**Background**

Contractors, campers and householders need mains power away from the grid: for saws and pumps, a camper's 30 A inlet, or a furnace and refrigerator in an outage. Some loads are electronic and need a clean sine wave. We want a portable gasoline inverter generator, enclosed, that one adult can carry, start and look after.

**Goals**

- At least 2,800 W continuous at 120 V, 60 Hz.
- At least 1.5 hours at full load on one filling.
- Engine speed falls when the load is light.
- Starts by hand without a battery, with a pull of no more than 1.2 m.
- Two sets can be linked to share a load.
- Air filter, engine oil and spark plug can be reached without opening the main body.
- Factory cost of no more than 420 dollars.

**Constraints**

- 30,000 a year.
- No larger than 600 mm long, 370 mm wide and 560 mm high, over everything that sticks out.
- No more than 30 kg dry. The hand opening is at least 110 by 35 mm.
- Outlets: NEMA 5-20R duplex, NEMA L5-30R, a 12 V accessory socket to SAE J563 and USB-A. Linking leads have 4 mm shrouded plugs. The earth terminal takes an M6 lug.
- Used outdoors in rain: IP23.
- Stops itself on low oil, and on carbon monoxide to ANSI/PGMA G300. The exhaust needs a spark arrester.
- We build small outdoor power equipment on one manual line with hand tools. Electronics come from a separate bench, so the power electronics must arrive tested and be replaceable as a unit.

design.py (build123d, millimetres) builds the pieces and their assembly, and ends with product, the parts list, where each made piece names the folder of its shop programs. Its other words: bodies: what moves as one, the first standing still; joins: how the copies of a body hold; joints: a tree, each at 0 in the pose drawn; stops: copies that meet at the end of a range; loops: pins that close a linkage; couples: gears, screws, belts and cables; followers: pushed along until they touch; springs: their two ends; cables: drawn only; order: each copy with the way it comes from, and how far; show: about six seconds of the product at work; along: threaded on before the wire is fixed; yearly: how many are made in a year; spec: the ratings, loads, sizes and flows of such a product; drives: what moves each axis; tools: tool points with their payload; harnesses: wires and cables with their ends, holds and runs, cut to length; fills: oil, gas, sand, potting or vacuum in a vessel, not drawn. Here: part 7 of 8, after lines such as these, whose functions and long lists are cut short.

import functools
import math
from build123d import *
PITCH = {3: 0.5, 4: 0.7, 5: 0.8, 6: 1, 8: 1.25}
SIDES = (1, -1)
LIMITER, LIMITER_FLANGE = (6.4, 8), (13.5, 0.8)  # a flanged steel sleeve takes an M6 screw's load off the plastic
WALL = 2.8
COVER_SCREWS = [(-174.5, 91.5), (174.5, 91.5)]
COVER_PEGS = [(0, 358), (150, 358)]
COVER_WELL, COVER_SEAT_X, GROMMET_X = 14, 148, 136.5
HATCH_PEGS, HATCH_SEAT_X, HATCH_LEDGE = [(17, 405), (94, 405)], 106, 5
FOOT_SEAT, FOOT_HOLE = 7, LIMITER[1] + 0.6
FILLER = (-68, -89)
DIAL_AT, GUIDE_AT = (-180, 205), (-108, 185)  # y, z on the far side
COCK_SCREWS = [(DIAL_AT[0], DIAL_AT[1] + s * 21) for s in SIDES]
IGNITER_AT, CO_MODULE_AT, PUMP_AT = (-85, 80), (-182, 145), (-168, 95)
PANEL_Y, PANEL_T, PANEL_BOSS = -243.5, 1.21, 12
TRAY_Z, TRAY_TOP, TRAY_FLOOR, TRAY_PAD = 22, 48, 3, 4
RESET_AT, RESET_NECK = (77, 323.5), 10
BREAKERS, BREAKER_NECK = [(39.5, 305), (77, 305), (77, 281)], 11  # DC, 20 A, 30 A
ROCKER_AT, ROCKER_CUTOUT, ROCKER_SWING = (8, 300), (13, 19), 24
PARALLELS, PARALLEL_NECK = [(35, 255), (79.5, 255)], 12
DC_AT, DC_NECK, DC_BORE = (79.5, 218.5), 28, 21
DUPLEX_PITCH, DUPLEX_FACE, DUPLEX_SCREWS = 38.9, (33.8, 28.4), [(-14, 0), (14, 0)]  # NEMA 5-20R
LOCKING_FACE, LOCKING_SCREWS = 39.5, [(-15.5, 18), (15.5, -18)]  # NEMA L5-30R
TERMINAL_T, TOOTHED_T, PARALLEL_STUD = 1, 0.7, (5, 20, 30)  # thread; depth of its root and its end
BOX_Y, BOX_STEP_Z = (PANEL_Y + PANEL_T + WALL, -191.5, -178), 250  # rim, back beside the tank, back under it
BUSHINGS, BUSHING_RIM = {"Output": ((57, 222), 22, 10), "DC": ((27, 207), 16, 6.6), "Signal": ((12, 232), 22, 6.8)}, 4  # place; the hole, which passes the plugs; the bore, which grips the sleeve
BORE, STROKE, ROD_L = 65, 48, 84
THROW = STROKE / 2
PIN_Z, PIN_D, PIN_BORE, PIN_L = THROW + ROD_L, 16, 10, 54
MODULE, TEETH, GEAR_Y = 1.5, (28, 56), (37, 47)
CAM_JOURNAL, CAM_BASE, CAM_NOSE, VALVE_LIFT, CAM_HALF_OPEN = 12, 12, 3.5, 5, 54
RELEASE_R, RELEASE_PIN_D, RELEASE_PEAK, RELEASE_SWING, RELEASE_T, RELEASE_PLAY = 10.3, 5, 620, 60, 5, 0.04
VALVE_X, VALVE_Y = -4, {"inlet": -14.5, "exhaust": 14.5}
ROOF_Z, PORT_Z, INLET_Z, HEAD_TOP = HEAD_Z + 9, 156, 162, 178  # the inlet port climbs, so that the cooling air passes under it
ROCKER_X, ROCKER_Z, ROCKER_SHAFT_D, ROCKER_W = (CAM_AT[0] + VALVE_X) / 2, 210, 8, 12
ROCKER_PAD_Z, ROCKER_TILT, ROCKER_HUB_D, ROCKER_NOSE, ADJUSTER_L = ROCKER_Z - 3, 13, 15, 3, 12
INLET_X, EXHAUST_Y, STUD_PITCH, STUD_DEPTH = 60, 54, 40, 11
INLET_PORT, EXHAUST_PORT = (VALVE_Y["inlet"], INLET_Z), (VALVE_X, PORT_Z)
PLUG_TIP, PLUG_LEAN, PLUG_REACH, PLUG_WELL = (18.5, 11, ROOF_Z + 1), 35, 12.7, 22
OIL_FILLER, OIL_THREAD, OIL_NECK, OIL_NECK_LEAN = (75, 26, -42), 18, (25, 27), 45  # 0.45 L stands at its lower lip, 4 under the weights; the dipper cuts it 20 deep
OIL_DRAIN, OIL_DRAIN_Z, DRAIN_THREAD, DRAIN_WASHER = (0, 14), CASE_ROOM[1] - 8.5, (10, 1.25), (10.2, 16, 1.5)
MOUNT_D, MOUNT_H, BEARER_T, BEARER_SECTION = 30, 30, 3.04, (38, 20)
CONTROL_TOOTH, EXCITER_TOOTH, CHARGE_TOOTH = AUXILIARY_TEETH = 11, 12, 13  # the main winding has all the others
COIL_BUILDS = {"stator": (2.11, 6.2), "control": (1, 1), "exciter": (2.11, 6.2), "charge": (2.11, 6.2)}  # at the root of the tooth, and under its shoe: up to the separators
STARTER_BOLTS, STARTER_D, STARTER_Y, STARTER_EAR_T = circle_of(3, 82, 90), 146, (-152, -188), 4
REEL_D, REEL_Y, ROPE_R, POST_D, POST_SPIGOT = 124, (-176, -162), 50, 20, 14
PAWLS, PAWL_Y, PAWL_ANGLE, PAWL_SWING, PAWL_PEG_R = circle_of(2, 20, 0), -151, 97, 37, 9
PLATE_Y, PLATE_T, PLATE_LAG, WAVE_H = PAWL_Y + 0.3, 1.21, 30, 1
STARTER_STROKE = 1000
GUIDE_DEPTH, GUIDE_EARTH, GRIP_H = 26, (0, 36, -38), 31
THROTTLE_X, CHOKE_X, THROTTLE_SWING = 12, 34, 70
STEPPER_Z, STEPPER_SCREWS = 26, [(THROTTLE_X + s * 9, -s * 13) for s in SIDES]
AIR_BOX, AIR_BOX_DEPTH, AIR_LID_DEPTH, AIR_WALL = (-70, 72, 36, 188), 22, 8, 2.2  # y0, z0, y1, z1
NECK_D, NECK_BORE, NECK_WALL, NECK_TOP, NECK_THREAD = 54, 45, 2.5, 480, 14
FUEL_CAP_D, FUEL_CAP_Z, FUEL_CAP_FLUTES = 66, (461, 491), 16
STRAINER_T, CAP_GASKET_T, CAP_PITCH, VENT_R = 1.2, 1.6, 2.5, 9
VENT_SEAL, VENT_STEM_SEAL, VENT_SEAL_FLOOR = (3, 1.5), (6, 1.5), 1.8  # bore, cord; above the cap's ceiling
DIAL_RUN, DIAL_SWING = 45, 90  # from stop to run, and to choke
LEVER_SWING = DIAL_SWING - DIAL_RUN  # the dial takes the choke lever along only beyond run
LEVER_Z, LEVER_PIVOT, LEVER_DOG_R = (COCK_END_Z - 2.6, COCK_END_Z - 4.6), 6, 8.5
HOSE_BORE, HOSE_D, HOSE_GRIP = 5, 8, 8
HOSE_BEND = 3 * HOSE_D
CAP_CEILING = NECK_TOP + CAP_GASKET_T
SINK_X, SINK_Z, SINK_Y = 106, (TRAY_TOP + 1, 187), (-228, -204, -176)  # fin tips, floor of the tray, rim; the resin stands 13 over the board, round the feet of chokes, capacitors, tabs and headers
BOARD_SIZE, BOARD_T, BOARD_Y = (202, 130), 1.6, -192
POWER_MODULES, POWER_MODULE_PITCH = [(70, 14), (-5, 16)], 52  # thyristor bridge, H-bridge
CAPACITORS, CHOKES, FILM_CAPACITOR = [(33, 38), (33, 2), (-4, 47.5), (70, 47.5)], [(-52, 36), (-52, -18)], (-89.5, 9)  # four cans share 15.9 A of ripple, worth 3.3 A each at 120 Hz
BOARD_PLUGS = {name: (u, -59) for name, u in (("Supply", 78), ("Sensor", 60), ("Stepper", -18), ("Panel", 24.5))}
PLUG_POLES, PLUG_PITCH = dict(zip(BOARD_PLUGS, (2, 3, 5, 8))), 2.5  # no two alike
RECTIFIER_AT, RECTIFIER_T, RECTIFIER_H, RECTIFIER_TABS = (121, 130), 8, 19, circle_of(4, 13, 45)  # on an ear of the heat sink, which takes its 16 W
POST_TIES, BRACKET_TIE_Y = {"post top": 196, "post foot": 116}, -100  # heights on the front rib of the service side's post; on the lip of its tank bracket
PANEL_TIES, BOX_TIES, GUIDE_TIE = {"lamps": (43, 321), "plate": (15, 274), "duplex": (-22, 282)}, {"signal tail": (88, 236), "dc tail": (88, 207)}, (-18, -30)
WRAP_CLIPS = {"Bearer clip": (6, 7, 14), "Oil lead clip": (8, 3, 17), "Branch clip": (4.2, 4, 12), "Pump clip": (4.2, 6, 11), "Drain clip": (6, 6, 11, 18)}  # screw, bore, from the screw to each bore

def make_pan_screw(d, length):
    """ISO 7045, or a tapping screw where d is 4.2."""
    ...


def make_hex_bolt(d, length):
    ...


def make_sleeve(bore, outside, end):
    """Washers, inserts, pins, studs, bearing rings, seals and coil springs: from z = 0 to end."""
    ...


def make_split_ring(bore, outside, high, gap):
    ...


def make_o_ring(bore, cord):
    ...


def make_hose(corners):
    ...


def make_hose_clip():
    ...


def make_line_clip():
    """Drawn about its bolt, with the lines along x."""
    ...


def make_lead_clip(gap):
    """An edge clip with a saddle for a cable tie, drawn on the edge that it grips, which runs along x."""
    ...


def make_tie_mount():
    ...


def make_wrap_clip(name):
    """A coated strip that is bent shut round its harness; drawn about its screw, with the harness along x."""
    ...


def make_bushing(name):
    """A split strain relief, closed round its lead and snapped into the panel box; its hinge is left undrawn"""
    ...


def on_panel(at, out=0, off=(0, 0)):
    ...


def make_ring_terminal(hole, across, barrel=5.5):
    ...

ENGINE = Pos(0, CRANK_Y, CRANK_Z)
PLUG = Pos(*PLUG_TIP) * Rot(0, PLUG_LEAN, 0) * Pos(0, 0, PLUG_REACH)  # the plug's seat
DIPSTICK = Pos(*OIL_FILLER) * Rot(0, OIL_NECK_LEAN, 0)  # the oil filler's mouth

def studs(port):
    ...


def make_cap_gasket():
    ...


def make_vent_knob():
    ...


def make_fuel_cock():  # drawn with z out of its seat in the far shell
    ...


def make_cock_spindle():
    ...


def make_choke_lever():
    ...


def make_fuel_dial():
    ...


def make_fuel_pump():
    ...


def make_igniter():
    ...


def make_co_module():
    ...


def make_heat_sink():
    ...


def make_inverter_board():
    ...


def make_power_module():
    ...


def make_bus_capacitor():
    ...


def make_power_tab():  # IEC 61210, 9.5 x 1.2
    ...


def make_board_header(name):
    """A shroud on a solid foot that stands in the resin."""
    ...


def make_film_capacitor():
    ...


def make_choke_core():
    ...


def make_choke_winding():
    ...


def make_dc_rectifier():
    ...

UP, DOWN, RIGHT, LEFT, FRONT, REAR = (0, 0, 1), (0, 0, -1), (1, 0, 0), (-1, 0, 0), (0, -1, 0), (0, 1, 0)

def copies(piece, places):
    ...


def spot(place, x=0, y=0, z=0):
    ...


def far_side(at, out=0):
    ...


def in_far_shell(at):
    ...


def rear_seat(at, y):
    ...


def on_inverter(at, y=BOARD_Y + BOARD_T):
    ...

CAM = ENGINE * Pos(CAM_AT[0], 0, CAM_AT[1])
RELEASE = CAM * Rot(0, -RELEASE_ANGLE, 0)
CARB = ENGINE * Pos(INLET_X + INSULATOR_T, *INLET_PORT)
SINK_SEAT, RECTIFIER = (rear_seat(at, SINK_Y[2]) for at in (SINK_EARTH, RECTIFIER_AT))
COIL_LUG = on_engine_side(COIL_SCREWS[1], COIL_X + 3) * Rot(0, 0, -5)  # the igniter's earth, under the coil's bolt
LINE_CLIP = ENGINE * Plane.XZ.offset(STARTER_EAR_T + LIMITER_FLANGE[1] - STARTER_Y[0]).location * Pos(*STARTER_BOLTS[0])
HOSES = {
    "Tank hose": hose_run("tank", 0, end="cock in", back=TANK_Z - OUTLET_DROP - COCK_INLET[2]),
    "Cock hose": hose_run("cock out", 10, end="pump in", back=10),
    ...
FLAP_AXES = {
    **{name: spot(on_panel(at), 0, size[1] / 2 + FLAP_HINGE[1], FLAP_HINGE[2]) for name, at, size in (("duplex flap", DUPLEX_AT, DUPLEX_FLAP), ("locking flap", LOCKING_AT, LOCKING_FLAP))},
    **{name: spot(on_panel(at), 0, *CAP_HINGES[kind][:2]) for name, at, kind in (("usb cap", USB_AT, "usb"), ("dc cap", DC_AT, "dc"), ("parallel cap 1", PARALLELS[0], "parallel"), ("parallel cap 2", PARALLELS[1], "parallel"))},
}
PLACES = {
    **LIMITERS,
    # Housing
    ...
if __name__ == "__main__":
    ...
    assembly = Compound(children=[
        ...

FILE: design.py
        Pos(*FILLER, NECK_TOP) * make_cap_gasket(),  # Cap gasket-1
        Pos(*FILLER, CAP_CEILING + 3) * make_vent_knob(),  # Vent knob-1
        Pos(FILLER[0] + VENT_R, FILLER[1], CAP_CEILING + (VENT_SEAL_FLOOR + 3) / 2) * make_o_ring(*VENT_SEAL),  # Vent seal-1
        Pos(*FILLER, CAP_CEILING + (VENT_SEAL_FLOOR + 3) / 2) * make_o_ring(*VENT_STEM_SEAL),  # Vent stem seal-1
        Pos(*FILLER, CAP_CEILING - 0.5) * make_sleeve(6.4, 12, 0.5),  # Vent washer-1
        Pos(*FILLER, CAP_CEILING - 1.28) * make_split_ring(4, 9, 0.7, 3.4),  # Vent clip-1
        far_side(DIAL_AT) * make_fuel_cock(),  # Fuel cock-1
        far_side(DIAL_AT) * make_cock_spindle(),  # Cock spindle-1
        far_side(DIAL_AT) * make_choke_lever(),  # Choke lever-1
        *copies(make_pan_screw(4, 8), PLACES["Cock screw"]),  # Cock screw
        far_side(DIAL_AT) * make_fuel_dial(),  # Fuel dial-1
        far_side(DIAL_AT, 10.5) * make_pan_screw(3, 10),  # Dial screw-1
        in_far_shell(PUMP_AT) * make_fuel_pump(),  # Fuel pump-1
        Location() * make_hose(HOSES["Tank hose"]),  # Tank hose-1
        Location() * make_hose(HOSES["Cock hose"]),  # Cock hose-1
        Location() * make_hose(HOSES["Feed hose"]),  # Feed hose-1
        Location() * make_hose(HOSES["Pulse hose"]),  # Pulse hose-1
        Location() * make_hose(HOSES["Breather hose"]),  # Breather hose-1
        *copies(make_hose_clip(), PLACES["Hose clip"]),  # Hose clip
        LINE_CLIP * make_line_clip(),  # Line clip-1
        in_far_shell(IGNITER_AT) * make_igniter(),  # Igniter-1
        in_far_shell(CO_MODULE_AT) * make_co_module(),  # CO module-1
        *copies(make_pan_screw(4.2, 13), PLACES["Module screw"]),  # Module screw
        Location() * make_heat_sink(),  # Heat sink-1
        *copies(make_hex_bolt(6, 14), PLACES["Inverter bolt"]),  # Inverter bolt
        on_inverter(POWER_MODULES[0], SINK_Y[1]) * make_power_module(),  # Thyristor bridge-1
        on_inverter(POWER_MODULES[1], SINK_Y[1]) * make_power_module(),  # H bridge-1
        *copies(make_pan_screw(4, 10), PLACES["Power module screw"]),  # Power module screw
        on_inverter((0, 0), BOARD_Y) * make_inverter_board(),  # Inverter board-1
        *copies(make_pan_screw(4, 10), PLACES["Board screw"]),  # Board screw
        *copies(make_bus_capacitor(), PLACES["Bus capacitor"]),  # Bus capacitor
        on_inverter(FILM_CAPACITOR) * make_film_capacitor(),  # Film capacitor-1
        *copies(make_choke_core(), PLACES["Choke core"]),  # Choke core
        *copies(make_choke_winding(), PLACES["Choke winding"]),  # Choke winding
        *copies(make_power_tab(), PLACES["Power tab"]),  # Power tab
        on_inverter(BOARD_PLUGS["Supply"]) * make_board_header("Supply"),  # Supply header-1
        on_inverter(BOARD_PLUGS["Sensor"]) * make_board_header("Sensor"),  # Sensor header-1
        on_inverter(BOARD_PLUGS["Stepper"]) * make_board_header("Stepper"),  # Stepper header-1
        on_inverter(BOARD_PLUGS["Panel"]) * make_board_header("Panel"),  # Panel header-1
        RECTIFIER * make_dc_rectifier(),  # DC rectifier-1
        RECTIFIER * Pos(0, 0, RECTIFIER_T) * make_pan_screw(5, 16),  # Rectifier screw-1
        *copies(make_lead_clip(1.9), PLACES["Lead clip"]),  # Lead clip
        *copies(make_lead_clip(1.45), PLACES["Edge clip"]),  # Edge clip
        *copies(make_tie_mount(), PLACES["Tie mount"]),  # Tie mount
        *copies(make_wrap_clip("Bearer clip"), PLACES["Bearer clip"]),  # Bearer clip
        *copies(make_wrap_clip("Oil lead clip"), PLACES["Oil lead clip"]),  # Oil lead clip
        *copies(make_wrap_clip("Branch clip"), PLACES["Branch clip"]),  # Branch clip
        *copies(make_wrap_clip("Pump clip"), PLACES["Pump clip"]),  # Pump clip
        *copies(make_wrap_clip("Drain clip"), PLACES["Drain clip"]),  # Drain clip
        rear_seat(BUSHINGS["Output"][0], BOX_Y[2]) * make_bushing("Output"),  # Output bushing-1
        rear_seat(BUSHINGS["DC"][0], BOX_Y[2]) * make_bushing("DC"),  # DC bushing-1
        rear_seat(BUSHINGS["Signal"][0], BOX_Y[2]) * make_bushing("Signal"),  # Signal bushing-1
        COIL_LUG * make_ring_terminal(5.3, 9, 4.2),  # Coil lug-1
    ])


# ---------------------------------------------------------------- product

ORANGE, SLATE, FLAP_GREY, BLACK, RUBBER = "#ffa31f plastic", "#3a3a44 plastic", "#34343b plastic", "#202024 plastic", "black rubber"
ZINC, DARK_STEEL, GASKET, DIE_CAST = "zinc steel", "blackened steel", "#55705f plastic", "aluminium A380"
# Bought units of several parts
METER = "snap-in volt, hertz and hour meter 120 V 1 W"
LAMP = "snap-in LED indicator 8 mm, 2 V 20 mA"
RESET = "momentary push button switch 10 mm, 1 A"
BREAKER = "push-to-reset thermal circuit breaker 125 V 1 kA with screw terminals (10, 20 and 30 A)"
BOOT = "clear splash boot on a knurled nut M11 x 1"
ECONOMY = "snap-in rocker switch 19 x 13 with splash boot, 6 A"
PARALLEL = "parallel socket 4 mm 30 A with cap and M5 terminal stud"
USB = "snap-in dual USB charger 12-24 V to 5 V 3.1 A with cap"
DC_SOCKET = "accessory socket 12 V 10 A with cap"
REWIND = "recoil rewind spring cassette 70 x 8"
CARBURETTOR = "float carburettor, bore 18, with throttle and spring-opened choke"
STEPPER = "geared stepper motor 24 mm 12 V 1 W, 1:16"
COCK = "rotary fuel cock with three detents, stop switch and spring-return choke lever"


def made(folder, material, finish=None, **more):
    return {"folder": folder, "material": material, "finish": finish or material, **more}


def bought(name, finish=None, material=None, grams=None, **more):
    return {key: value for key, value in {"bought": name, "finish": finish, "material": material, "grams": grams, **more}.items() if value}


def thread(male, d, pitch, start, end):
    return {"male": male, "d": d, "pitch": pitch, "from": start, "to": end}


def flange_nut(d):
    return bought(f"serrated flange nut DIN 6923 M{d}", ZINC, "bolt steel 23MnB4", threads=[thread(False, d, PITCH[d], (0, 0, 0), (0, 0, d))])


def limiter(long):
    return bought(f"knurled compression limiter {LIMITER[0]} x {LIMITER[1]} x {long} with flange", DARK_STEEL, "mild steel S235")


def stud_threads():
    """The head's tapped holes for the studs of carburettor and exhaust."""
    inlet = [thread(False, 6, 1, (INLET_X, y, z), (INLET_X - STUD_DEPTH, y, z)) for y, z in studs(INLET_PORT)]
    return inlet + [thread(False, 6, 1, (x, EXHAUST_Y, z), (x, EXHAUST_Y - STUD_DEPTH, z)) for x, z in studs(EXHAUST_PORT)]


def every(*names):
    return [f"{name}-{k + 1}" for name in names for k in range(len(PLACES.get(name, [0])))]


def some(name, *numbers):
    return [f"{name}-{k}" for k in numbers]


PIECES = {
    # Housing
    "Right shell": made("right_shell", "PP-GF30", ORANGE),  # the shells form the handle
    "Left shell": made("left_shell", "PP-GF30", ORANGE),
    "Service cover": made("service_cover", "PP", ORANGE),
    "Far cover": made("far_cover", "PP", ORANGE),
    "Plug hatch": made("plug_hatch", "PP", ORANGE),
    "Front cap": made("front_cap", "PP", SLATE),
    "Rear cap": made("rear_cap", "PA6-GF30", SLATE),
    "Base tray": made("base_tray", "PP-GF30", BLACK),
    "Blanking grommet": bought("closed rubber grommet for a 32 mm hole", RUBBER, "rubber NBR"),
    "Foot": made("foot", "rubber NBR", RUBBER),
    "Foot screw": bought("ISO7045 M6x25"),
    "Tray insert": bought("INSERT M6x10"),
    "Limiter": limiter(WALL),
    "Foot limiter": limiter(TRAY_Z - FOOT_SEAT),
    "Tray limiter": limiter(TRAY_PAD),
    "Base screw": bought("ISO7045 M6x12", DARK_STEEL),
    "Handle screw": bought("ISO7045 M5x20", DARK_STEEL),
    "Handle insert": bought("INSERT M5x8"),
    "Cap screw": bought("ISO7045 M5x12", DARK_STEEL),
    "Cap insert": bought("INSERT M5x8"),
    "Cover screw": bought("ISO7045 M5x12", DARK_STEEL),
    "Cover insert": bought("INSERT M5x8"),
    "Grommet": bought("rubber grommet 4.5 x 11", RUBBER, "rubber NBR"),
    "Cover lining": made("cover_lining", "foam", "dark grey foam"),
    "Lining clip": bought("push-on retaining clip for a 4 mm pin", DARK_STEEL, "spring steel", flexible=True),
    # Control panel
    "Panel plate": made("panel_plate", "steel DC01", "#37363f paint"),
    "Panel screw": bought("ISO7045 M5x10", DARK_STEEL),
    "Panel insert": bought("INSERT M5x8"),
    "Meter": bought(METER, FLAP_GREY, "ABS V0", 30),
    "Meter display": bought(METER, "#23282a plastic", "glass", 2),
    "Lamp holder": bought(LAMP, BLACK, "PA6 V0", 1.5),
    "Lamp lens": bought(LAMP, "clear", "PC", 0.2),
    "Reset switch": bought(RESET, "chrome", "brass C360", 9, threads=[thread(True, RESET_NECK, 0.75, (0, 0, 0), (0, 0, -7))]),
    "Reset button": bought(RESET, BLACK, "PA6 V0", 0.5),
    "Breaker": bought(BREAKER, BLACK, "bakelite", 18, threads=[thread(True, BREAKER_NECK, 1, (0, 0, 0), (0, 0, 11))]),
    "Breaker button": bought(BREAKER, "#c9c8d2 plastic", "PA6 V0", 0.5),
    "Breaker nut": bought(BOOT, BLACK, "PA6", threads=[thread(False, BREAKER_NECK, 1, (0, 0, 0), (0, 0, 7))]),
    "Breaker boot": bought(BOOT, "clear", "silicone"),
    "Economy switch": bought(ECONOMY, BLACK, "PA6 V0", 5),
    "Economy rocker": bought(ECONOMY, BLACK, "PA6 V0", 1),
    "Rocker boot": bought(ECONOMY, "clear", "silicone", 0.5),
    "Parallel socket": bought(PARALLEL, BLACK, "PA6 V0", 10, threads=[thread(True, PARALLEL_NECK, 1, (0, 0, 0), (0, 0, -9)), thread(True, 5, PITCH[5], *((0, 0, -deep) for deep in PARALLEL_STUD[1:]))]),
    "Parallel cap": bought(PARALLEL, RUBBER, "rubber", 2),
    "USB socket": bought(USB, BLACK, "ABS V0", 20),
    "USB cap": bought(USB, RUBBER, "rubber", 3),
    "DC socket": bought(DC_SOCKET, BLACK, "PA6 V0", 26, threads=[thread(True, DC_NECK, 1.5, (0, 0, 0), (0, 0, -20))]),
    "DC cap": bought(DC_SOCKET, RUBBER, "rubber", 4),
    "Reset nut": bought("panel nut M10 x 0.75", ZINC, "brass C360", threads=[thread(False, RESET_NECK, 0.75, (0, 0, 0), (0, 0, 2.5))]),
    "Parallel nut": bought("panel nut M12 x 1", BLACK, "PA6", threads=[thread(False, PARALLEL_NECK, 1, (0, 0, 0), (0, 0, 4))]),
    "DC socket nut": bought("panel nut M28 x 1.5", BLACK, "PA6", threads=[thread(False, DC_NECK, 1.5, (0, 0, 0), (0, 0, 6))]),
    "Duplex outlet": bought("duplex receptacle NEMA 5-20R 125 V 20 A", BLACK, "PA6 V0", 70, threads=[thread(False, 3, 0.5, (*at, -PANEL_T), (*at, -10)) for at in DUPLEX_SCREWS]),
    "Locking outlet": bought("locking receptacle NEMA L5-30R 125 V 30 A", BLACK, "PA6 V0", 80, threads=[thread(False, 3, 0.5, (*at, -PANEL_T), (*at, -7)) for at in LOCKING_SCREWS]),
    "Outlet screw": bought("ISO7045 M3x10"),
    "Duplex frame": made("duplex_frame", "PA6 V0", FLAP_GREY),
    "Locking frame": made("locking_frame", "PA6 V0", FLAP_GREY),
    "Duplex flap": made("duplex_flap", "rubber NBR", FLAP_GREY),
    "Locking flap": made("locking_flap", "rubber NBR", FLAP_GREY),
    "Flap pin": bought("grooved pin ISO 8740 2 x 28", "steel", "stainless steel 304"),
    "Output lug": bought("ring terminal M5 for AWG 12 to 10", "tin", "copper"),
    "Terminal nut": flange_nut(5),
    "Panel box": made("panel_box", "PA6 V0", BLACK),
    "Box screw": bought("TAPPING 4.2x13"),
    "Ground stud": bought("ISO4017 M6x25", ZINC),
    "Ground washer": bought("ISO7089 M6", ZINC),
    "Ground nut": bought("ISO4032 M6", ZINC),
    "Earth lug": bought("ring terminal M6 for AWG 12 to 10", "tin", "copper"),
    "Toothed washer": bought("toothed lock washer DIN 6797 A 6.4", ZINC, "spring steel"),
    # Engine
    "Crankcase": made("crankcase", DIE_CAST, "aluminium"),
    "Cylinder liner": made("cylinder_liner", "cast iron"),
    "Case gasket": made("case_gasket", "aramid paper", GASKET),
    "Case dowel": bought("hollow dowel 8 x 8", "steel", "steel C45"),
    "Crankcase cover": made("crankcase_cover", DIE_CAST, "aluminium"),
    "Case bolt": bought("ISO4017 M6x25"),
    "Bearing outer ring": bought("BEARING 6205"),  # with clearance C3
    "Bearing inner ring": bought("BEARING 6205"),
    "Shaft seal": bought("radial lip seal 25 x 38 x 7", RUBBER, "rubber FKM"),
    "Crankshaft": made("crankshaft", "alloy steel 42CrMo4", "steel"),
    "Key": bought("parallel key DIN 6885 A 4 x 4 x 10", "steel", "steel C45"),
    "Crank gear": made("crank_gear", "sintered steel", "steel"),
    "Camshaft": made("camshaft", "steel C45", "steel"),
    "Cam gear": made("cam_gear", "sintered steel", "steel"),
    "Decompressor": made("decompressor", "case-hardening steel 16MnCr5", "steel"),
    "Decompressor spring": made("decompressor_spring", "spring steel", "steel"),
    "Spring post": bought("grooved pin with neck DIN 1469 C 3 x 12", "steel", "steel C45"),
    "Cam washer": bought("hardened thrust washer LS 1226, 12 x 26 x 2.75", "steel", "steel C45"),
    "Connecting rod": made("connecting_rod", "aluminium 2618", "aluminium"),
    "Rod cap": made("rod_cap", "aluminium 2618", "aluminium"),
    "Rod bolt": bought("ISO4017 M6x25"),  # class 10.9
    "Piston": made("piston", "aluminium A356", "aluminium"),
    "Piston pin": made("piston_pin", "case-hardening steel 16MnCr5", "steel"),
    "Pin circlip": bought("piston pin circlip 16 x 1", "steel", "spring steel", flexible=True),
    "Compression ring": bought("piston ring 65 x 1.2, chromed", "steel", "spring steel", flexible=True),
    "Oil ring": bought("oil control piston ring 65 x 2.5", "steel", "spring steel", flexible=True),
    "Head gasket": made("head_gasket", "aramid paper", GASKET),
    "Fire ring": made("fire_ring", "copper"),
    "Head dowel": bought("hollow dowel 10 x 12", "steel", "steel C45"),
    "Cylinder head": made("cylinder_head", "aluminium A356", "aluminium", threads=stud_threads()),
    "Head washer": bought("ISO7089 M8"),
    "Head bolt": bought("ISO4017 M8x65"),  # class 10.9
    "Inlet seat": made("inlet_seat", "sintered steel", "steel"),
    "Exhaust seat": made("exhaust_seat", "sintered steel", "steel"),
    "Valve guide": made("valve_guide", "sintered steel", "steel"),
    "Inlet valve": made("inlet_valve", "stainless steel 420", "steel"),
    "Exhaust valve": made("exhaust_valve", "stainless steel 310", "steel"),
    "Stem seal": bought("valve stem seal 5.5 x 12", RUBBER, "rubber FKM"),
    "Valve spring": made("valve_spring", "spring steel", "steel"),
    "Spring retainer": made("spring_retainer", "sintered steel", "steel"),
    "Valve collet": bought("valve collet half for a 5.5 stem", "steel", "steel C45"),
    "Tappet": made("tappet", "case-hardening steel 16MnCr5", "steel"),
    "Pushrod": made("pushrod", "steel C45", "steel"),
    "Rocker shaft": made("rocker_shaft", "steel C45", "steel"),
    "Rocker arm": made("rocker_arm", "sintered steel", "steel", threads=[thread(False, 5, 0.8, (VALVE_X - ROCKER_X, 0, ROCKER_NOSE), (VALVE_X - ROCKER_X, 0, ROCKER_PAD_Z - ROCKER_Z))]),
    "Rocker clip": bought("DIN6799 6", flexible=True),
    "Lash cap": bought("valve lash cap for a 5.5 stem, hardened to 60 HRC", "steel", "bearing steel 100Cr6"),
    "Adjusting screw": bought("valve adjusting screw M5 x 12 with hexagon socket, end crowned R8 and hardened to 58 HRC", "steel", "case-hardening steel 16MnCr5", threads=[thread(True, 5, PITCH[5], (0, 0, 0), (0, 0, -ADJUSTER_L))]),
    "Adjusting nut": bought("ISO4035 M5"),
    "Valve cover gasket": made("valve_cover_gasket", "aramid paper", GASKET),
    "Valve cover": made("valve_cover", DIE_CAST, "aluminium"),
    "Valve cover bolt": bought("ISO4017 M6x16"),
    "Breather plate": made("breather_plate", "galvanised steel DX51D", ZINC),
    "Breather reed": made("breather_reed", "stainless spring steel 301", "steel"),
    "Reed rivet": bought("RIVET 2x1.06"),
    "Breather screw": bought("ISO7045 M4x8"),
    "Hose nipple": bought("press-in hose nipple 6, knurled", "brass", "brass C360"),
    "Spark plug": bought("spark plug M10 x 1, reach 12.7", "white ceramic", "steel C45", 32, threads=[thread(True, 10, 1, (0, 0, 0), (0, 0, -PLUG_REACH))]),
    "Plug cap": bought("spark plug cap 5 kOhm", RUBBER, "rubber FKM", 20),
    "Drain plug": bought("oil drain plug M10 x 1.25 x 12", ZINC, "bolt steel 23MnB4", threads=[thread(True, *DRAIN_THREAD, (0, 0, 0), (0, 0, -12))]),
    "Drain washer": bought("sealing washer DIN 7603 A 10 x 16", "copper", "copper"),
    "Dipstick": made("dipstick", "PA6-GF30", ORANGE, threads=[thread(True, OIL_THREAD, 2.5, (0, 0, 0), (0, 0, -12))]),
    "Dipstick seal": bought("ORING 18x2", RUBBER, "rubber NBR"),
    "Oil switch": bought("low-oil float switch M16 x 1.5 with a 6.3 tab, closing to its body", "brass", "brass C360", 40, threads=[thread(True, 16, 1.5, (0, 0, 0), (0, 0, -10))]),
    "Oil switch washer": bought("sealing washer DIN 7603 A 16 x 20", "copper", "copper"),
    "Ignition coil": bought("potted ignition coil 20 kV with a 6.3 tab, earthed through its core and feet", BLACK, "PBT-GF30", 130),

    "Coil lug": bought("ring terminal M5 for AWG 22 to 16", "tin", "copper"),
    "Coil bolt": bought("ISO4017 M5x12"),
    "Earth bolt": bought("ISO4017 M6x12"),
    "Engine bearer": made("engine_bearer", "mild steel S235", ZINC),
    "Bearer bolt": bought("ISO4762 M8x20"),
    "Bearer nut": flange_nut(8),
    "Engine mount": bought("rubber bobbin mount 30 x 30 with two M6 studs", RUBBER, grams=38, threads=[thread(True, 6, 1, (0, 0, z), (0, 0, z + 12)) for z in (-12, MOUNT_H)]),
    "Mount nut": flange_nut(6),
    # Alternator, fan and starter
    "Stator core": made("stator_core", "electrical steel M270-35A", "steel"),
    "Stator insulator": made("stator_insulator", "PBT-GF30 V0", "white plastic"),
    **{f"{kind.title()} coil": made(f"{kind}_coil", "copper winding", "copper") for kind in COIL_BUILDS},
    "Slot separator": made("slot_separator", "aramid paper", "#e8dcb0 plastic"),
    "Stator bolt": bought("ISO4017 M6x50"),
    "Rotor hub": made("rotor_hub", "steel C45", "steel"),
    "Rotor cup": made("rotor_cup", "steel DC01", ZINC),
    "Rotor rivet": bought("RIVET 5x6.92"),
    "Magnet": made("magnet", "magnet NdFeB", "nickel"),  # grade N35SH, for 150 C
    "Rotor nut": bought("ISO4032 M14x1.5"),
    "Fan": made("fan", "PA6-GF30", "white plastic"),
    "Fan spacer": bought("spacer sleeve 6.4 x 9 x 3", ZINC, "mild steel S235"),
    "Starter cup": made("starter_cup", "steel DC01", ZINC),
    "Rotor bolt": bought("ISO4017 M6x14"),
    "Pickup coil": bought("ignition pickup coil", BLACK, "PBT-GF30", 30),
    "Pickup bolt": bought("ISO4017 M5x12"),
    "Lead grommet": made("lead_grommet", "rubber FKM", RUBBER),
    "Lead guard": made("lead_guard", "PA6-GF30 V0", BLACK),
    "Guard spacer": bought("knurled compression limiter 4.3 x 6 x 2.5", DARK_STEEL, "mild steel S235"),
    "Guard screw": bought("ISO7045 M4x10"),
    "Fan cover": made("fan_cover", DIE_CAST, "aluminium"),
    "Fan cover bolt": bought("ISO4017 M6x16"),
    "Starter case": made("starter_case", "PA6-GF30", BLACK),
    "Starter insert": bought("INSERT M6x10"),
    "Rewind spring": bought(REWIND, "steel", "spring steel", 60),
    "Spring eye": bought(REWIND, "steel", "spring steel", 5),
    "Starter reel": made("starter_reel", "PA6-GF30", "white plastic"),
    "Starter pawl": made("starter_pawl", "sintered steel", "steel"),
    "Friction plate": made("friction_plate", "steel DC01", ZINC),
    "Friction spring": bought("wave spring washer 14.3 x 19 x 0.2, free height 1.8, 15 N", "steel", "spring steel", 0.3, flexible=True),
    "Reel washer": bought("ISO7093 M6"),
    "Rope eyelet": bought("hardened rope eyelet 4.8 x 7, knurled", "chrome", "steel C45"),
    "Reel screw": bought("ISO7045 M6x12"),
    "Starter limiter": limiter(STARTER_EAR_T),
    "Starter bolt": bought("ISO4017 M6x14"),
    "Rope guide": made("rope_guide", DIE_CAST, "aluminium"),
    "Guide screw": bought("TAPPING 4.2x13"),
    "Guide lug": bought("ring terminal M4 for AWG 12 to 10", "tin", "copper"),
    "Guide earth screw": bought("TAPPING 4.2x9.5"),
    "Starter grip": made("starter_grip", "PA6", BLACK),
    # Cooling, exhaust and intake
    "Right shroud": made("right_shroud", "galvanised steel DX51D", ZINC),
    "Left shroud": made("left_shroud", "galvanised steel DX51D", ZINC),
    "Shroud screw": bought("ISO7045 M4x10"),
    "Muffler duct": made("muffler_duct", "steel DC01", ZINC),
    "Duct nut": bought("hexagon weld nut DIN 929 M5", ZINC, "mild steel S235", threads=[thread(False, 5, PITCH[5], (0, 0, 0), (0, 0, 4))]),
    "Duct bolt": bought("ISO4017 M5x10"),
    "Duct lining": bought("self-adhesive glass-fibre heat tape 70 x 3", "#e4e0d4 fabric", "ceramic fibre board", 60),
    "Duct seal": bought("push-on edge seal with top bulb 8, for sheet to 1 mm", RUBBER, "silicone", 55),
    "Muffler front": made("muffler_front", "steel DC01", DARK_STEEL),
    "Muffler baffle": made("muffler_baffle", "steel DC01", DARK_STEEL),
    "Muffler back": made("muffler_back", "steel DC01", DARK_STEEL),
    "Muffler stay": made("muffler_stay", "steel DC01", DARK_STEEL),
    "Exhaust pipe": made("exhaust_pipe", "mild steel S235", DARK_STEEL),
    "Exhaust flange": made("exhaust_flange", "mild steel S235", DARK_STEEL),
    "Exhaust gasket": made("exhaust_gasket", "copper"),
    "Tailpipe": made("tailpipe", "mild steel S235", DARK_STEEL),
    "Spark screen": bought("spark arrester screen with band clip 22", "steel", "stainless steel 304"),
    "Exhaust stud": bought("ROD M6x25"),
    "Exhaust nut": flange_nut(6),
    "Muffler bolt": bought("ISO4017 M6x12"),
    "Inlet stud": bought("ROD M6x70"),
    "Inlet nut": flange_nut(6),
    "Carburettor insulator": made("carburettor_insulator", "bakelite", "#4a2c1a plastic"),
    "Inlet gasket": made("inlet_gasket", "aramid paper", GASKET),
    "Carburettor": bought(CARBURETTOR, "aluminium", DIE_CAST, 210, threads=[thread(False, 3, 0.5, (*at, STEPPER_Z), (*at, STEPPER_Z - 7)) for at in STEPPER_SCREWS]),
    "Throttle": bought(CARBURETTOR, "brass", "brass C360", 7),
    "Choke": bought(CARBURETTOR, "brass", "brass C360", 7),
    "Stepper case": bought(STEPPER, ZINC, "steel DC01", 30),
    "Stepper shaft": bought(STEPPER, "brass", "brass C360", 2),
    "Stepper screw": bought("ISO7045 M3x6"),
    "Air box": made("air_box", "PP", BLACK),
    "Air box limiter": limiter(AIR_WALL),
    "Air box insert": bought("INSERT M5x8"),
    "Air element": made("air_element", "foam", "#d8c870 foam"),
    "Air box lid": made("air_box_lid", "PP", BLACK),
    "Air box screw": bought("ISO7045 M5x10"),
    # Fuel
    "Fuel tank": made("fuel_tank", "HDPE", BLACK),
    "Filler neck": made("filler_neck", "HDPE", BLACK, threads=[thread(True, NECK_D, CAP_PITCH, (0, 0, NECK_TOP - NECK_THREAD), (0, 0, NECK_TOP))]),
    "Outlet grommet": bought("fuel tank grommet 10 x 14", RUBBER, "rubber FKM"),
    "Heat shield": made("heat_shield", "aluminium 5052-H32", "aluminium"),
    "Shield bolt": bought("ISO4017 M5x10"),
    "Shield nut": flange_nut(5),
    "Tank bracket": made("tank_bracket", "galvanised steel DX51D", ZINC),
    "Bracket screw": bought("TAPPING 4.2x13"),
    "Tank pad": bought("push-in rubber bumper 20 x 3 for a 7 mm hole", RUBBER, "rubber NBR"),
    "Edge pad": bought("rubber edge channel for 2 mm, 30 long", RUBBER, "rubber NBR"),
    "Fuel filter": bought("push-in tank outlet elbow with mesh filter", "white plastic", "acetal (POM)"),
    "Filler collar": made("filler_collar", "rubber NBR", RUBBER),
    "Fuel strainer": made("fuel_strainer", "PA6", "white plastic"),
    "Fuel cap": made("fuel_cap", "PA6-GF30", BLACK, threads=[thread(False, NECK_D, CAP_PITCH, (0, 0, FUEL_CAP_Z[0]), (0, 0, NECK_TOP))]),
    "Cap gasket": made("cap_gasket", "rubber NBR", RUBBER),
    "Vent knob": made("vent_knob", "acetal (POM)", SLATE),
    "Vent seal": bought("ORING 3x1.5", RUBBER, "rubber FKM"),
    "Vent stem seal": bought("ORING 6x1.5", RUBBER, "rubber FKM"),
    "Vent washer": bought("wave spring washer 6.4 x 12 x 0.3, free height 1.1, 80 N", "steel", "stainless spring steel 301", flexible=True),
    "Vent clip": bought("DIN6799 4", flexible=True),
    "Fuel cock": bought(COCK, "zinc", "zinc", 80, threads=[thread(False, 4, 0.7, (0, z - DIAL_AT[1], -WALL), (0, z - DIAL_AT[1], -WALL - 6)) for _, z in COCK_SCREWS]),
    "Cock spindle": bought(COCK, "brass", "brass C360", 10, threads=[thread(False, 3, 0.5, (0, 0, 8), (0, 0, -1))]),
    "Choke lever": bought(COCK, ZINC, "steel DC01", 4),
    "Cock screw": bought("ISO7045 M4x8"),
    "Fuel dial": made("fuel_dial", "PA6-GF30", BLACK),
    "Dial screw": bought("ISO7045 M3x10", DARK_STEEL),
    "Fuel pump": bought("diaphragm fuel pump, worked by crankcase pulses", BLACK, "PA6-GF30", 55),
    **{name: bought(f"low-permeation fuel hose {HOSE_BORE} x {HOSE_D}, {FilletPolyline(*corners, radius=HOSE_BEND).length:.0f} long", RUBBER, "rubber NBR", tube=HOSE_D) for name, corners in HOSES.items()},
    "Hose clip": bought("spring band hose clamp 8", ZINC, "spring steel", flexible=True),
    "Line clip": bought("hose and cable clamp 8 + 5 for an M6 bolt", ZINC, "steel DC01"),
    # Inverter and modules
    "Igniter": bought("potted CDI igniter module 10-250 V AC 3 W with low-oil, stop and CO shut-off inputs", BLACK, "PBT-GF30", 70),
    "CO module": bought("electrochemical CO shut-off sensor 5 V 0.1 W", BLACK, "ABS V0", 25),
    "Module screw": bought("TAPPING 4.2x13"),
    "Heat sink": made("heat_sink", DIE_CAST, "aluminium"),
    "Inverter bolt": bought("ISO4017 M6x14"),
    "Thyristor bridge": bought("half-controlled three-phase bridge module 600 V 40 A", BLACK, "PBT-GF30", 45),
    "H bridge": bought("IGBT H-bridge module 600 V 75 A", BLACK, "PBT-GF30", 45),
    "Power module screw": bought("ISO7045 M4x10"),
    "Inverter board": made("inverter_board", "FR4", "green"),
    "Board screw": bought("ISO7045 M4x10"),
    "Bus capacitor": bought("electrolytic capacitor 1000 uF 315 V 105 C, 35 x 45, ripple 3.5 A at 120 Hz and 85 C", BLACK, "aluminium 1050-H14", 60),
    "Film capacitor": bought("film capacitor 10 uF 400 V", "#d8c030 plastic", "PBT-GF30 V0", 30),
    "Power tab": bought("board tab IEC 61210 9.5 x 1.2, 27 high, 40 A", "tin", "brass C260"),
    **{f"{name} header": bought(f"raised shrouded board header for potting, for a JST XA plug of {poles} poles, 3 A", "white plastic", "PA6 V0") for name, poles in PLUG_POLES.items()},
    "Choke core": made("choke_core", "powder core iron", "dark grey paint"),
    "Choke winding": made("choke_winding", "copper winding", "copper"),
    "DC rectifier": bought("bridge rectifier 25 A 200 V", "aluminium", DIE_CAST, 22),
    "Rectifier screw": bought("ISO7045 M5x16"),
    "Lead clip": bought("edge clip with a two-way cable tie saddle, for 2 to 3 mm", BLACK, "PA6", flexible=True),
    "Edge clip": bought("edge clip with a two-way cable tie saddle, for 1.5 to 2 mm", BLACK, "PA6", flexible=True),
    "Tie mount": bought("two-way cable tie mount 12.5 x 12.5 with acrylic foam adhesive", "white plastic", "PA6 V0"),
    **{name: bought(f"silicone-coated steel wrap clip for a {screw} mm screw, bent shut to {bore}", RUBBER, "steel DC01") for name, (screw, bore, *_) in WRAP_CLIPS.items()},
    **{f"{name} bushing": bought(f"split snap-in strain relief bushing for a {hole} mm hole, gripping {bore}", BLACK, "PA6 V0") for name, (_, hole, bore) in BUSHINGS.items()},
}


def joined(first, second, how):
    """Each copy of first with its own of second, or with the one copy named."""
    return [[a, b, how] for a, b in zip(first, [second] * len(first) if isinstance(second, str) else second)]


def joint(name, kind, at, axis, limits=None, on="frame", **more):
    return {"name": name, "type": kind, "on": on, "moves": name, "at": at, "axis": axis, **({"range": limits} if limits else {}), **more}


def put(what, way=None, travel=None, **more):
    """A step of the order; a piece's name stands for all its copies."""
    names = what if isinstance(what, list) else every(what) if what in PIECES else [what]
    return {"put": names, **({"from": way, "travel": travel} if way else {}), **more}


def group(name, *steps):
    return {"group": name, "steps": list(steps)}


def hose_clips(name):
    k = list(HOSES).index(name)
    return some("Hose clip", 2 * k + 1, 2 * k + 2)


COILS = every(*(f"{kind.title()} coil" for kind in COIL_BUILDS))
BOARD_TERMINALS, BOX_BUSHINGS = every("Power tab", *(f"{name} header" for name in BOARD_PLUGS)), every(*(f"{name} bushing" for name in BUSHINGS))
VALVE_TRAINS = list(enumerate(VALVE_Y.items(), 1))
PLUG_WAY, DIPSTICK_WAY = (tuple(Plane(place).z_dir) for place in (PLUG, DIPSTICK))
# Flaps and caps on the panel: the copy, what it shuts on, what stops it when open, and at what angle
FLAPS = {
    "duplex flap": ("Duplex flap-1", "Duplex frame-1", "Front cap-1", 159),
    "locking flap": ("Locking flap-1", "Locking frame-1", "Economy switch-1", 155),
    "usb cap": ("USB cap-1", "USB socket-1", "Parallel cap-1", 118),
    "dc cap": ("DC cap-1", "DC socket-1", "Parallel cap-2", 129),
    "parallel cap 1": ("Parallel cap-1", "Parallel socket-1", "Panel plate-1", 162),
    "parallel cap 2": ("Parallel cap-2", "Parallel socket-2", "Breaker boot-3", 80),
}

BODIES = {
    "frame": ["Base tray-1"],
    "crank": every("Crankshaft", "Key", "Crank gear", "Bearing inner ring", "Rotor hub", "Rotor cup", "Rotor rivet", "Magnet", "Rotor nut", "Fan", "Fan spacer", "Starter cup", "Rotor bolt"),
    "rod": every("Connecting rod", "Rod cap", "Rod bolt"),
    "piston": every("Piston", "Piston pin", "Pin circlip", "Compression ring", "Oil ring"),
    "cam": every("Camshaft", "Cam gear", "Spring post", "Decompressor spring", "Cam washer"),
    "decompressor": every("Decompressor"),
    **{f"{valve} tappet": [f"Tappet-{k}", f"Pushrod-{k}"] for k, (valve, _) in VALVE_TRAINS},  # the pushrod only stands in its tappet
    **{f"{valve} rocker": [f"Rocker arm-{k}", f"Adjusting screw-{k}", f"Adjusting nut-{k}"] for k, (valve, _) in VALVE_TRAINS},
    **{f"{valve} valve": [f"{valve.title()} valve-1", f"Lash cap-{k}", f"Spring retainer-{k}", *some("Valve collet", 2 * k - 1, 2 * k)] for k, (valve, _) in VALVE_TRAINS},
    "throttle": every("Throttle", "Stepper shaft"),
    "choke": every("Choke"),
    "fuel dial": every("Fuel dial", "Cock spindle", "Dial screw"),
    "choke lever": every("Choke lever"),
    "starter grip": every("Starter grip"),
    "reel": every("Starter reel", "Spring eye"),
    "friction plate": every("Friction plate"),
    **{f"pawl {k}": [f"Starter pawl-{k}"] for k in (1, 2)},
    "fuel cap": every("Fuel cap", "Cap gasket", "Vent seal", "Vent stem seal"),
    "vent": every("Vent knob", "Vent washer", "Vent clip"),
    "dipstick": every("Dipstick", "Dipstick seal"),
    "service cover": ["Service cover-1", "Cover lining-1", *every("Lining clip")[:4]],
    **{f"cover screw {k}": [f"Cover screw-{k}"] for k in (1, 2)},
    "plug hatch": every("Plug hatch"),
    **{name: [copy] for name, (copy, *_) in FLAPS.items()},
    "economy rocker": every("Economy rocker"),
    "reset button": every("Reset button"),
    **{f"breaker {k}": [f"Breaker button-{k}"] for k in (1, 2, 3)},
}

JOINS = [
    *joined(every("Tray insert", "Tray limiter"), "Base tray-1", "press"),
    *joined(every("Foot limiter"), every("Foot"), "press"),
    *joined(every("Cap insert")[:6] + some("Cover insert", 1, 2), "Right shell-1", "press"),
    *joined(every("Cap insert")[6:] + some("Cover insert", 3, 4) + every("Handle insert"), "Left shell-1", "press"),
    *joined(every("Grommet", "Filler collar"), 2 * ["Right shell-1"] + 2 * ["Left shell-1"] + 2 * ["Right shell-1"] + ["Left shell-1"], "snap"),
    *joined(every("Limiter"), 3 * ["Right shell-1"] + 3 * ["Left shell-1"], "press"),
    *joined(every("Lead clip"), "Base tray-1", "clamp"),
    ["Blanking grommet-1", "Base tray-1", "snap"],
    *joined(every("Lining clip"), 4 * ["Service cover-1"] + 4 * ["Far cover-1"], "clamp"),
    *joined(every("Panel insert"), "Front cap-1", "press"),
    *joined(every("Meter", "Lamp holder", "Economy switch", "USB socket"), "Panel plate-1", "snap"),
    *joined(every("Breaker boot"), every("Breaker nut"), "press"),
    *joined(every("Flap pin"), every("Duplex frame", "Locking frame"), "press"),
    ["Crankcase-1", "Cylinder liner-1", "overmould"],
    *joined(["Bearing outer ring-1", "Shaft seal-1", "Hose nipple-2"], "Crankcase-1", "press"),
    *joined(every("Bearing inner ring", "Crank gear"), "Crankshaft-1", "press"),
    *joined(every("Case dowel", "Head dowel"), "Crankcase-1", "press"),
    *joined(every("Stem seal"), every("Valve guide"), "press"),
    ["Cam gear-1", "Camshaft-1", "press"],
    ["Spring post-1", "Cam gear-1", "press"],
    *joined(every("Inlet seat", "Exhaust seat", "Valve guide"), "Cylinder head-1", "press"),
    *joined(every("Pushrod"), every("Tappet"), "rests"),
    *joined(every("Lash cap"), every("Inlet valve", "Exhaust valve"), "rests"),
    *joined(every("Rocker clip"), "Rocker shaft-1", "snap"),
    *joined(every("Pin circlip", "Compression ring", "Oil ring"), "Piston-1", "snap"),
    ["Hose nipple-1", "Valve cover-1", "press"],
    ["Plug cap-1", "Spark plug-1", "press"],
    *joined(COILS, "Stator insulator-1", "glue"),  # wound on, and then varnished together with the separators
    *joined(every("Slot separator"), [*COILS[:CONTROL_TOOTH], *some("Exciter coil", 1, 1), "Charge coil-1", *COILS[CONTROL_TOOTH:]], "glue"),
    ["Stator insulator-1", "Stator core-1", "overmould"],
    *joined(every("Guard spacer"), "Lead guard-1", "press"),
    *joined(every("Magnet"), "Rotor cup-1", "glue"),
    *joined(every("Starter insert", "Starter limiter", "Rewind spring", "Rope eyelet"), "Starter case-1", "press"),
    *joined(every("Exhaust pipe", "Muffler stay", "Muffler baffle"), "Muffler front-1", "weld"),  # MIG at the pipes, spots at the stay, a roller seam round the brim
    *joined(every("Tailpipe", "Muffler baffle"), "Muffler back-1", "weld"),
    ["Exhaust flange-1", "Exhaust pipe-1", "weld"],
    ["Spark screen-1", "Tailpipe-1", "clamp"],
    *joined(every("Duct nut"), "Muffler duct-1", "weld"),
    ["Duct lining-1", "Muffler duct-1", "glue"],
    ["Duct seal-1", "Muffler duct-1", "clamp"],
    *joined([*every("Air box insert", "Air box limiter"), "Hose nipple-3"], "Air box-1", "press"),
    *joined(every("Tank pad"), some("Tank bracket", 1, 1, 2, 2), "snap"),
    *joined(every("Edge pad"), 2 * ["Right shell-1"] + 2 * ["Left shell-1"], "clamp"),
    ["Vent clip-1", "Vent knob-1", "snap"],
    ["Filler neck-1", "Fuel tank-1", "weld"],  # on a hot plate
    ["Fuel strainer-1", "Filler neck-1", "rests"],
    ["Outlet grommet-1", "Fuel tank-1", "snap"],
    ["Fuel filter-1", "Outlet grommet-1", "press"],
    *joined(every(*HOSES), every("Fuel filter", "Fuel cock", "Fuel pump") + some("Hose nipple", 2, 1), "press"),
    *joined(every(*HOSES), every("Fuel cock", "Fuel pump", "Carburettor", "Fuel pump") + some("Hose nipple", 3), "press"),
    *(join for name in HOSES for join in joined(hose_clips(name), f"{name}-1", "clamp")),
    ["Cap gasket-1", "Fuel cap-1", "press"],
    *joined(every("Thyristor bridge", "H bridge", "Bus capacitor", "Film capacitor", "Choke winding") + BOARD_TERMINALS, "Inverter board-1", "solder"),  # and bedded in the potting
    *joined(every("Edge clip"), len(POST_TIES) * ["Right shell-1"] + ["Tank bracket-1"] + len(BOX_TIES) * ["Panel box-1"], "clamp"),
    *joined(every("Tie mount"), len(PANEL_TIES) * ["Panel plate-1"] + ["Rope guide-1"], "glue"),
    *joined(BOX_BUSHINGS, "Panel box-1", "snap"),
]

COVER_SCREW_OUT, COVER_OFF, HATCH_OFF = 12 * 360, 180, 60
COVER_UNDONE = {f"cover screw {k}": COVER_SCREW_OUT for k in (1, 2)}
JOINTS = [
    joint("crank", "hinge", spot(ENGINE), FRONT),
    joint("rod", "hinge", spot(ENGINE, 0, 0, THROW), FRONT, on="crank"),
    joint("piston", "slide", spot(ENGINE, 0, 0, PIN_Z), DOWN, [0, STROKE]),
    joint("cam", "hinge", spot(CAM), FRONT),
    joint("decompressor", "hinge", spot(RELEASE, RELEASE_R, GEAR_Y[0]), REAR, [0, RELEASE_SWING], on="cam", holds_by="load"),
    *(joint(f"{valve} tappet", "slide", spot(CAM, 0, y, 32), UP, [0, VALVE_LIFT]) for valve, y in VALVE_Y.items()),
    *(joint(f"{valve} rocker", "hinge", spot(ENGINE, ROCKER_X, y, ROCKER_Z), REAR, [0, ROCKER_TILT]) for valve, y in VALVE_Y.items()),
    *(joint(f"{valve} valve", "slide", spot(ENGINE, VALVE_X, y, HEAD_TOP), DOWN, [0, VALVE_LIFT + 0.3]) for valve, y in VALVE_Y.items()),
    joint("throttle", "hinge", spot(CARB, THROTTLE_X), UP, [0, THROTTLE_SWING]),
    joint("fuel dial", "hinge", spot(far_side(DIAL_AT)), RIGHT, [0, DIAL_SWING], holds_by=["Cock spindle-1", "Fuel cock-1"]),  # stop, run, choke
    joint("choke lever", "hinge", spot(far_side(DIAL_AT, sum(LEVER_Z) / 2)), RIGHT, [0, LEVER_SWING]),
    joint("choke", "hinge", spot(CARB, CHOKE_X), UP, [0, THROTTLE_SWING]),
    joint("starter grip", "slide", spot(far_side(GUIDE_AT, -GUIDE_DEPTH)), LEFT, [0, STARTER_STROKE], holds_by="hand"),  # it hangs on the rope, which ends its stroke; the rewind spring draws it home
    joint("reel", "hinge", spot(ENGINE, 0, REEL_Y[1]), FRONT),
    joint("friction plate", "hinge", spot(ENGINE, 0, PLATE_Y), REAR, [0, PLATE_LAG], on="reel", holds_by=["Friction spring-1", "Friction plate-1"]),
    *(joint(f"pawl {k}", "hinge", spot(ENGINE, x, PAWL_Y - 5, z), REAR, [0, PAWL_SWING], on="reel") for k, (x, z) in enumerate(PAWLS, 1)),
    joint("fuel cap", "screw", (*FILLER, NECK_TOP), UP, [0, 8 * 360], pitch=CAP_PITCH, comes_out=True),
    joint("vent", "hinge", (*FILLER, CAP_CEILING), UP, [0, 90], on="fuel cap", holds_by=["Vent washer-1", "Fuel cap-1"]),
    *(joint(f"cover screw {k}", "screw", (COVER_SEAT_X, *at), RIGHT, [0, COVER_SCREW_OUT], pitch=0.8, comes_out=True) for k, at in enumerate(COVER_SCREWS, 1)),
    joint("service cover", "slide", (GROMMET_X, *COVER_PEGS[0]), RIGHT, [0, COVER_OFF], comes_out=True, after=COVER_UNDONE),
    joint("dipstick", "screw", spot(ENGINE * DIPSTICK), DIPSTICK_WAY, [0, 5 * 360], pitch=2.5, comes_out=True),
    joint("plug hatch", "slide", (HATCH_SEAT_X, *HATCH_PEGS[0]), RIGHT, [0, HATCH_OFF], comes_out=True, holds_by=["Plug hatch-1", "Grommet-5"]),
    *(joint(name, "hinge", FLAP_AXES[name], LEFT, [0, swing], holds_by="hand") for name, (*_, swing) in FLAPS.items()),  # open, they fall back; shut, their rubber grips its lips or socket
    joint("economy rocker", "hinge", spot(on_panel(ROCKER_AT, 3)), LEFT, [0, ROCKER_SWING], holds_by=["Economy rocker-1", "Economy switch-1"]),
    joint("reset button", "slide", spot(on_panel(RESET_AT)), REAR, [0, 2], holds_by=["Reset button-1", "Reset switch-1"]),
    *(joint(f"breaker {k}", "slide", spot(on_panel(at, 8)), REAR, [0, 3], holds_by=[f"Breaker button-{k}", f"Breaker-{k}"]) for k, at in enumerate(BREAKERS, 1)),
]

STOPS = [
    *({"joint": name, "at": at, "between": [copy, other]} for name, (copy, shut, opened, swing) in FLAPS.items() for at, other in ((0, shut), (swing, opened))),
    {"joint": "starter grip", "at": 0, "between": ["Starter grip-1", "Rope guide-1"]},
    *({"joint": "friction plate", "at": at, "between": ["Friction plate-1", "Starter pawl-1"]} for at in (0, PLATE_LAG)),
    *({"joint": f"pawl {k}", "at": PAWL_SWING, "between": [f"Starter pawl-{k}", "Starter reel-1"]} for k in (1, 2)),
    {"joint": "decompressor", "at": 0, "between": ["Decompressor-1", "Camshaft-1"]},
    {"joint": "decompressor", "at": RELEASE_SWING, "between": ["Decompressor-1", "Cam gear-1"]},
    *({"joint": "vent", "at": at, "between": ["Vent knob-1", "Fuel cap-1"]} for at in (0, 90)),
    {"joint": "service cover", "at": 0, "between": ["Service cover-1", "Right shell-1"]},
    {"joint": "plug hatch", "at": 0, "between": ["Plug hatch-1", "Right shell-1"]},
]


def shell_fittings(side):
    out, k = (side, 0, 0), int(side < 0)
    return [put(some("Cap insert", 6 * k + 1, 6 * k + 2), FRONT, 12), put(some("Cap insert", 6 * k + 4, 6 * k + 5), REAR, 12),
            put(some("Cap insert", 6 * k + 3, 6 * k + 6) + some("Cover insert", 2 * k + 1, 2 * k + 2), out, 25), put(some("Grommet", 2 * k + 1, 2 * k + 2), out, 30),
            put(every("Limiter")[3 * k:3 * k + 3], out, 25), put(every("Edge pad")[2 * k:2 * k + 2], path=[[0, 0, -6], [-110 * side, 0, 0]])]


ORDER = [
    group("piston", put("Piston"), put("Oil ring", UP, 20), put("Compression ring-2", UP, 15), put("Compression ring-1", UP, 10), put("Connecting rod", DOWN, 40),
          put("Piston pin", REAR, 70), put("Pin circlip-1", REAR, 10), put("Pin circlip-2", FRONT, 10)),
    group("crankshaft", put("Crankshaft"), put("Key-2", UP, 10), put("Crank gear", REAR, 45),
          put(["Bearing outer ring-1", "Bearing inner ring-1"], FRONT, 110)),  # both bearings are pressed on by their inner rings; the rear one after the camshaft, with the crank's nose on the anvil
    group("camshaft", put("Camshaft"), put("Cam gear", REAR, 40), put("Spring post", REAR, 30), put("Decompressor", REAR, 45), put("Decompressor spring", REAR, 25), put("Cam washer", REAR, 20)),
    group("breather", put("Breather plate"), put("Breather reed", UP, 5), put("Reed rivet", UP, 5)),
    group("valve cover", put("Valve cover"), put("Hose nipple-1", RIGHT, 10), put("@breather", DOWN, 55), put("Breather screw", DOWN, 60)),
    group("head", put("Cylinder head"), put(every("Inlet seat", "Exhaust seat"), DOWN, 20), put("Valve guide", UP, 60), put(every("Inlet valve", "Exhaust valve"), DOWN, 80), put("Stem seal", UP, 45), put("Valve spring", UP, 45), put("Spring retainer", UP, 25),
          *(put(f"Valve collet-{2 * k - half}", path=[[0, 2 * half * 1.5 - 1.5, 0], [0, 0, 25]], aside={f"Spring retainer-{k}": [0, 0, -4.5]}) for k in (1, 2) for half in (1, 0)),
          put("Inlet stud", RIGHT, 15), put("Exhaust stud", REAR, 15)),
    group("stator", put("Stator core"), put("Stator insulator", FRONT, 60), put(COILS, in_place="wound"), put("Slot separator", FRONT, 65)),
    group("lead guard", put("Lead guard"), put("Guard spacer", FRONT, 10)),
    group("rotor", put("Rotor cup"), put("Rotor hub", REAR, 60), put("Rotor rivet", REAR, 55), put("Magnet", REAR, 40),
          put("Fan", FRONT, 15), put("Fan spacer", FRONT, 30), put("Starter cup", FRONT, 30), put("Rotor bolt", FRONT, 65)),
    group("starter", put("Starter case"), put("Starter insert", REAR, 15), put(every("Rewind spring", "Spring eye"), REAR, 40), put("Starter reel", REAR, 40), put("Starter pawl", REAR, 15),
          put("Friction spring", REAR, 10), put("Friction plate", REAR, 10), put("Reel washer", REAR, 10), put("Reel screw", REAR, 20), put("Rope eyelet-1", LEFT, 20), put("Starter limiter", FRONT, 40)),
    group("muffler", put("Muffler front"), put("Muffler stay", FRONT, 10), put("Exhaust pipe", FRONT, 30), put("Exhaust flange", FRONT, 10), put("Muffler baffle", REAR, 10),
          put("Muffler back", REAR, 10), put("Tailpipe", REAR, 20), put("Spark screen", REAR, 20)),
    group("duct", put("Muffler duct"), put("Duct nut", REAR, 95), put("Duct lining", REAR, 85)),
    group("carburettor", put(every("Carburettor", "Throttle", "Choke")), put(every("Stepper case", "Stepper shaft"), UP, 15), put("Stepper screw", UP, 30)),
    group("engine", put("Cylinder liner"), put("Crankcase", DOWN, 90), put("Oil lead clip-2", LEFT, 40),
          *(put(some("Bearer bolt", k, k + 1), path=[[0, 0, 20.5], [7 * s, 0, 0], [0, 0, 10], [40 * s, 0, 0]]) for k, s in zip((1, 3), SIDES)),
          put("@crankshaft", REAR, 190), put("Shaft seal", FRONT, 85), put("@piston", UP, 115), put("Rod cap", path=[[0, 0, -62], [-46, 0, 0], [0, 100, 0]]),
          put("Rod bolt-1", path=[[0, 0, -40], [28, 0, 0], [0, 100, 0]]), put("Rod bolt-2", path=[[0, 0, -40], [-28, 0, 0], [0, 100, 0]]), put("Drain washer", DOWN, 10), put("Drain plug", DOWN, 20),
          put("Tappet", path=[[0, 0, -36], [-4, 0, 0], [0, 100, 0]]), put("@camshaft", REAR, 100), put(["Bearing outer ring-2", "Bearing inner ring-2"], REAR, 20), put("Hose nipple-2", LEFT, 35),
          put(some("Case dowel", 1, 2), REAR, 10), put("Case gasket", REAR, 35), put("Crankcase cover", REAR, 35), put("Case bolt", REAR, 45), put("Oil switch washer", REAR, 10), put("Oil switch", REAR, 55),
          put("Head dowel", UP, 10), put("Head gasket", UP, 15), put("Fire ring", UP, 15), put("@head", UP, 20), put("Head washer", UP, 45), put("Head bolt", UP, 110), put("Pushrod", UP, 140), put("Lash cap", UP, 20),
          put("Rocker arm", UP, 25), put("Rocker shaft", REAR, 80), put("Rocker clip", UP, 20), put("Adjusting screw", UP, 20), put("Adjusting nut", UP, 15),
          put("Valve cover gasket", UP, 50), put("@valve cover", UP, 50), put("Valve cover bolt", UP, 80),
          put("@stator", FRONT, 95), put("Stator bolt", FRONT, 100), put("Pickup coil", FRONT, 95), put("Pickup bolt", FRONT, 105), put("@lead guard", FRONT, 95), put("Guard screw", FRONT, 95),
          put("Key-1", path=[[0, 0, 6], [0, -60, 0]]), put("Lead grommet", FRONT, 95), put(some("Case dowel", 3, 4), FRONT, 95),
          put("@rotor", FRONT, 95), put("Rotor nut", FRONT, 45), put("Fan cover", FRONT, 130), put("Drain clip", RIGHT, 40), put("Fan cover bolt", FRONT, 135),
          put("@starter", FRONT, 25), put("Line clip", FRONT, 40), put("Starter bolt", FRONT, 50),
          put("@duct", REAR, 10), put("Exhaust gasket", REAR, 125), put("@muffler", REAR, 125), put("Muffler bolt", REAR, 140), put("Duct seal", REAR, 50),
          put("Exhaust nut", path=[[0, 10, 0], [0, 0, 80]]), put("Right shroud", RIGHT, 130), put("Left shroud", LEFT, 110),
          put("Branch clip-1", RIGHT, 70), put(some("Shroud screw", 1, 2), RIGHT, 70), put(some("Shroud screw", 3, 4), LEFT, 60),
          *(put(some("Duct bolt", k, k + 1), path=[[0, -12, 0], [70 * s, 0, 0]]) for k, s in zip((1, 3), SIDES)), put("Spark plug", PLUG_WAY, 90), put("Plug cap", PLUG_WAY, 40),
          put("Ignition coil", RIGHT, 50), put("Coil bolt-1", RIGHT, 60), put("Dipstick seal", DIPSTICK_WAY, 20), put("Dipstick", DIPSTICK_WAY, 70),
          put("Inlet gasket-1", RIGHT, 70), put("Carburettor insulator", RIGHT, 70), put("Inlet gasket-2", RIGHT, 70), put("@carburettor", RIGHT, 60),
          group("air box", put("Air box"), put("Air box insert", RIGHT, 12), put("Air box limiter", RIGHT, 30), put("Hose nipple-3", LEFT, 10)), put("@air box", RIGHT, 25),
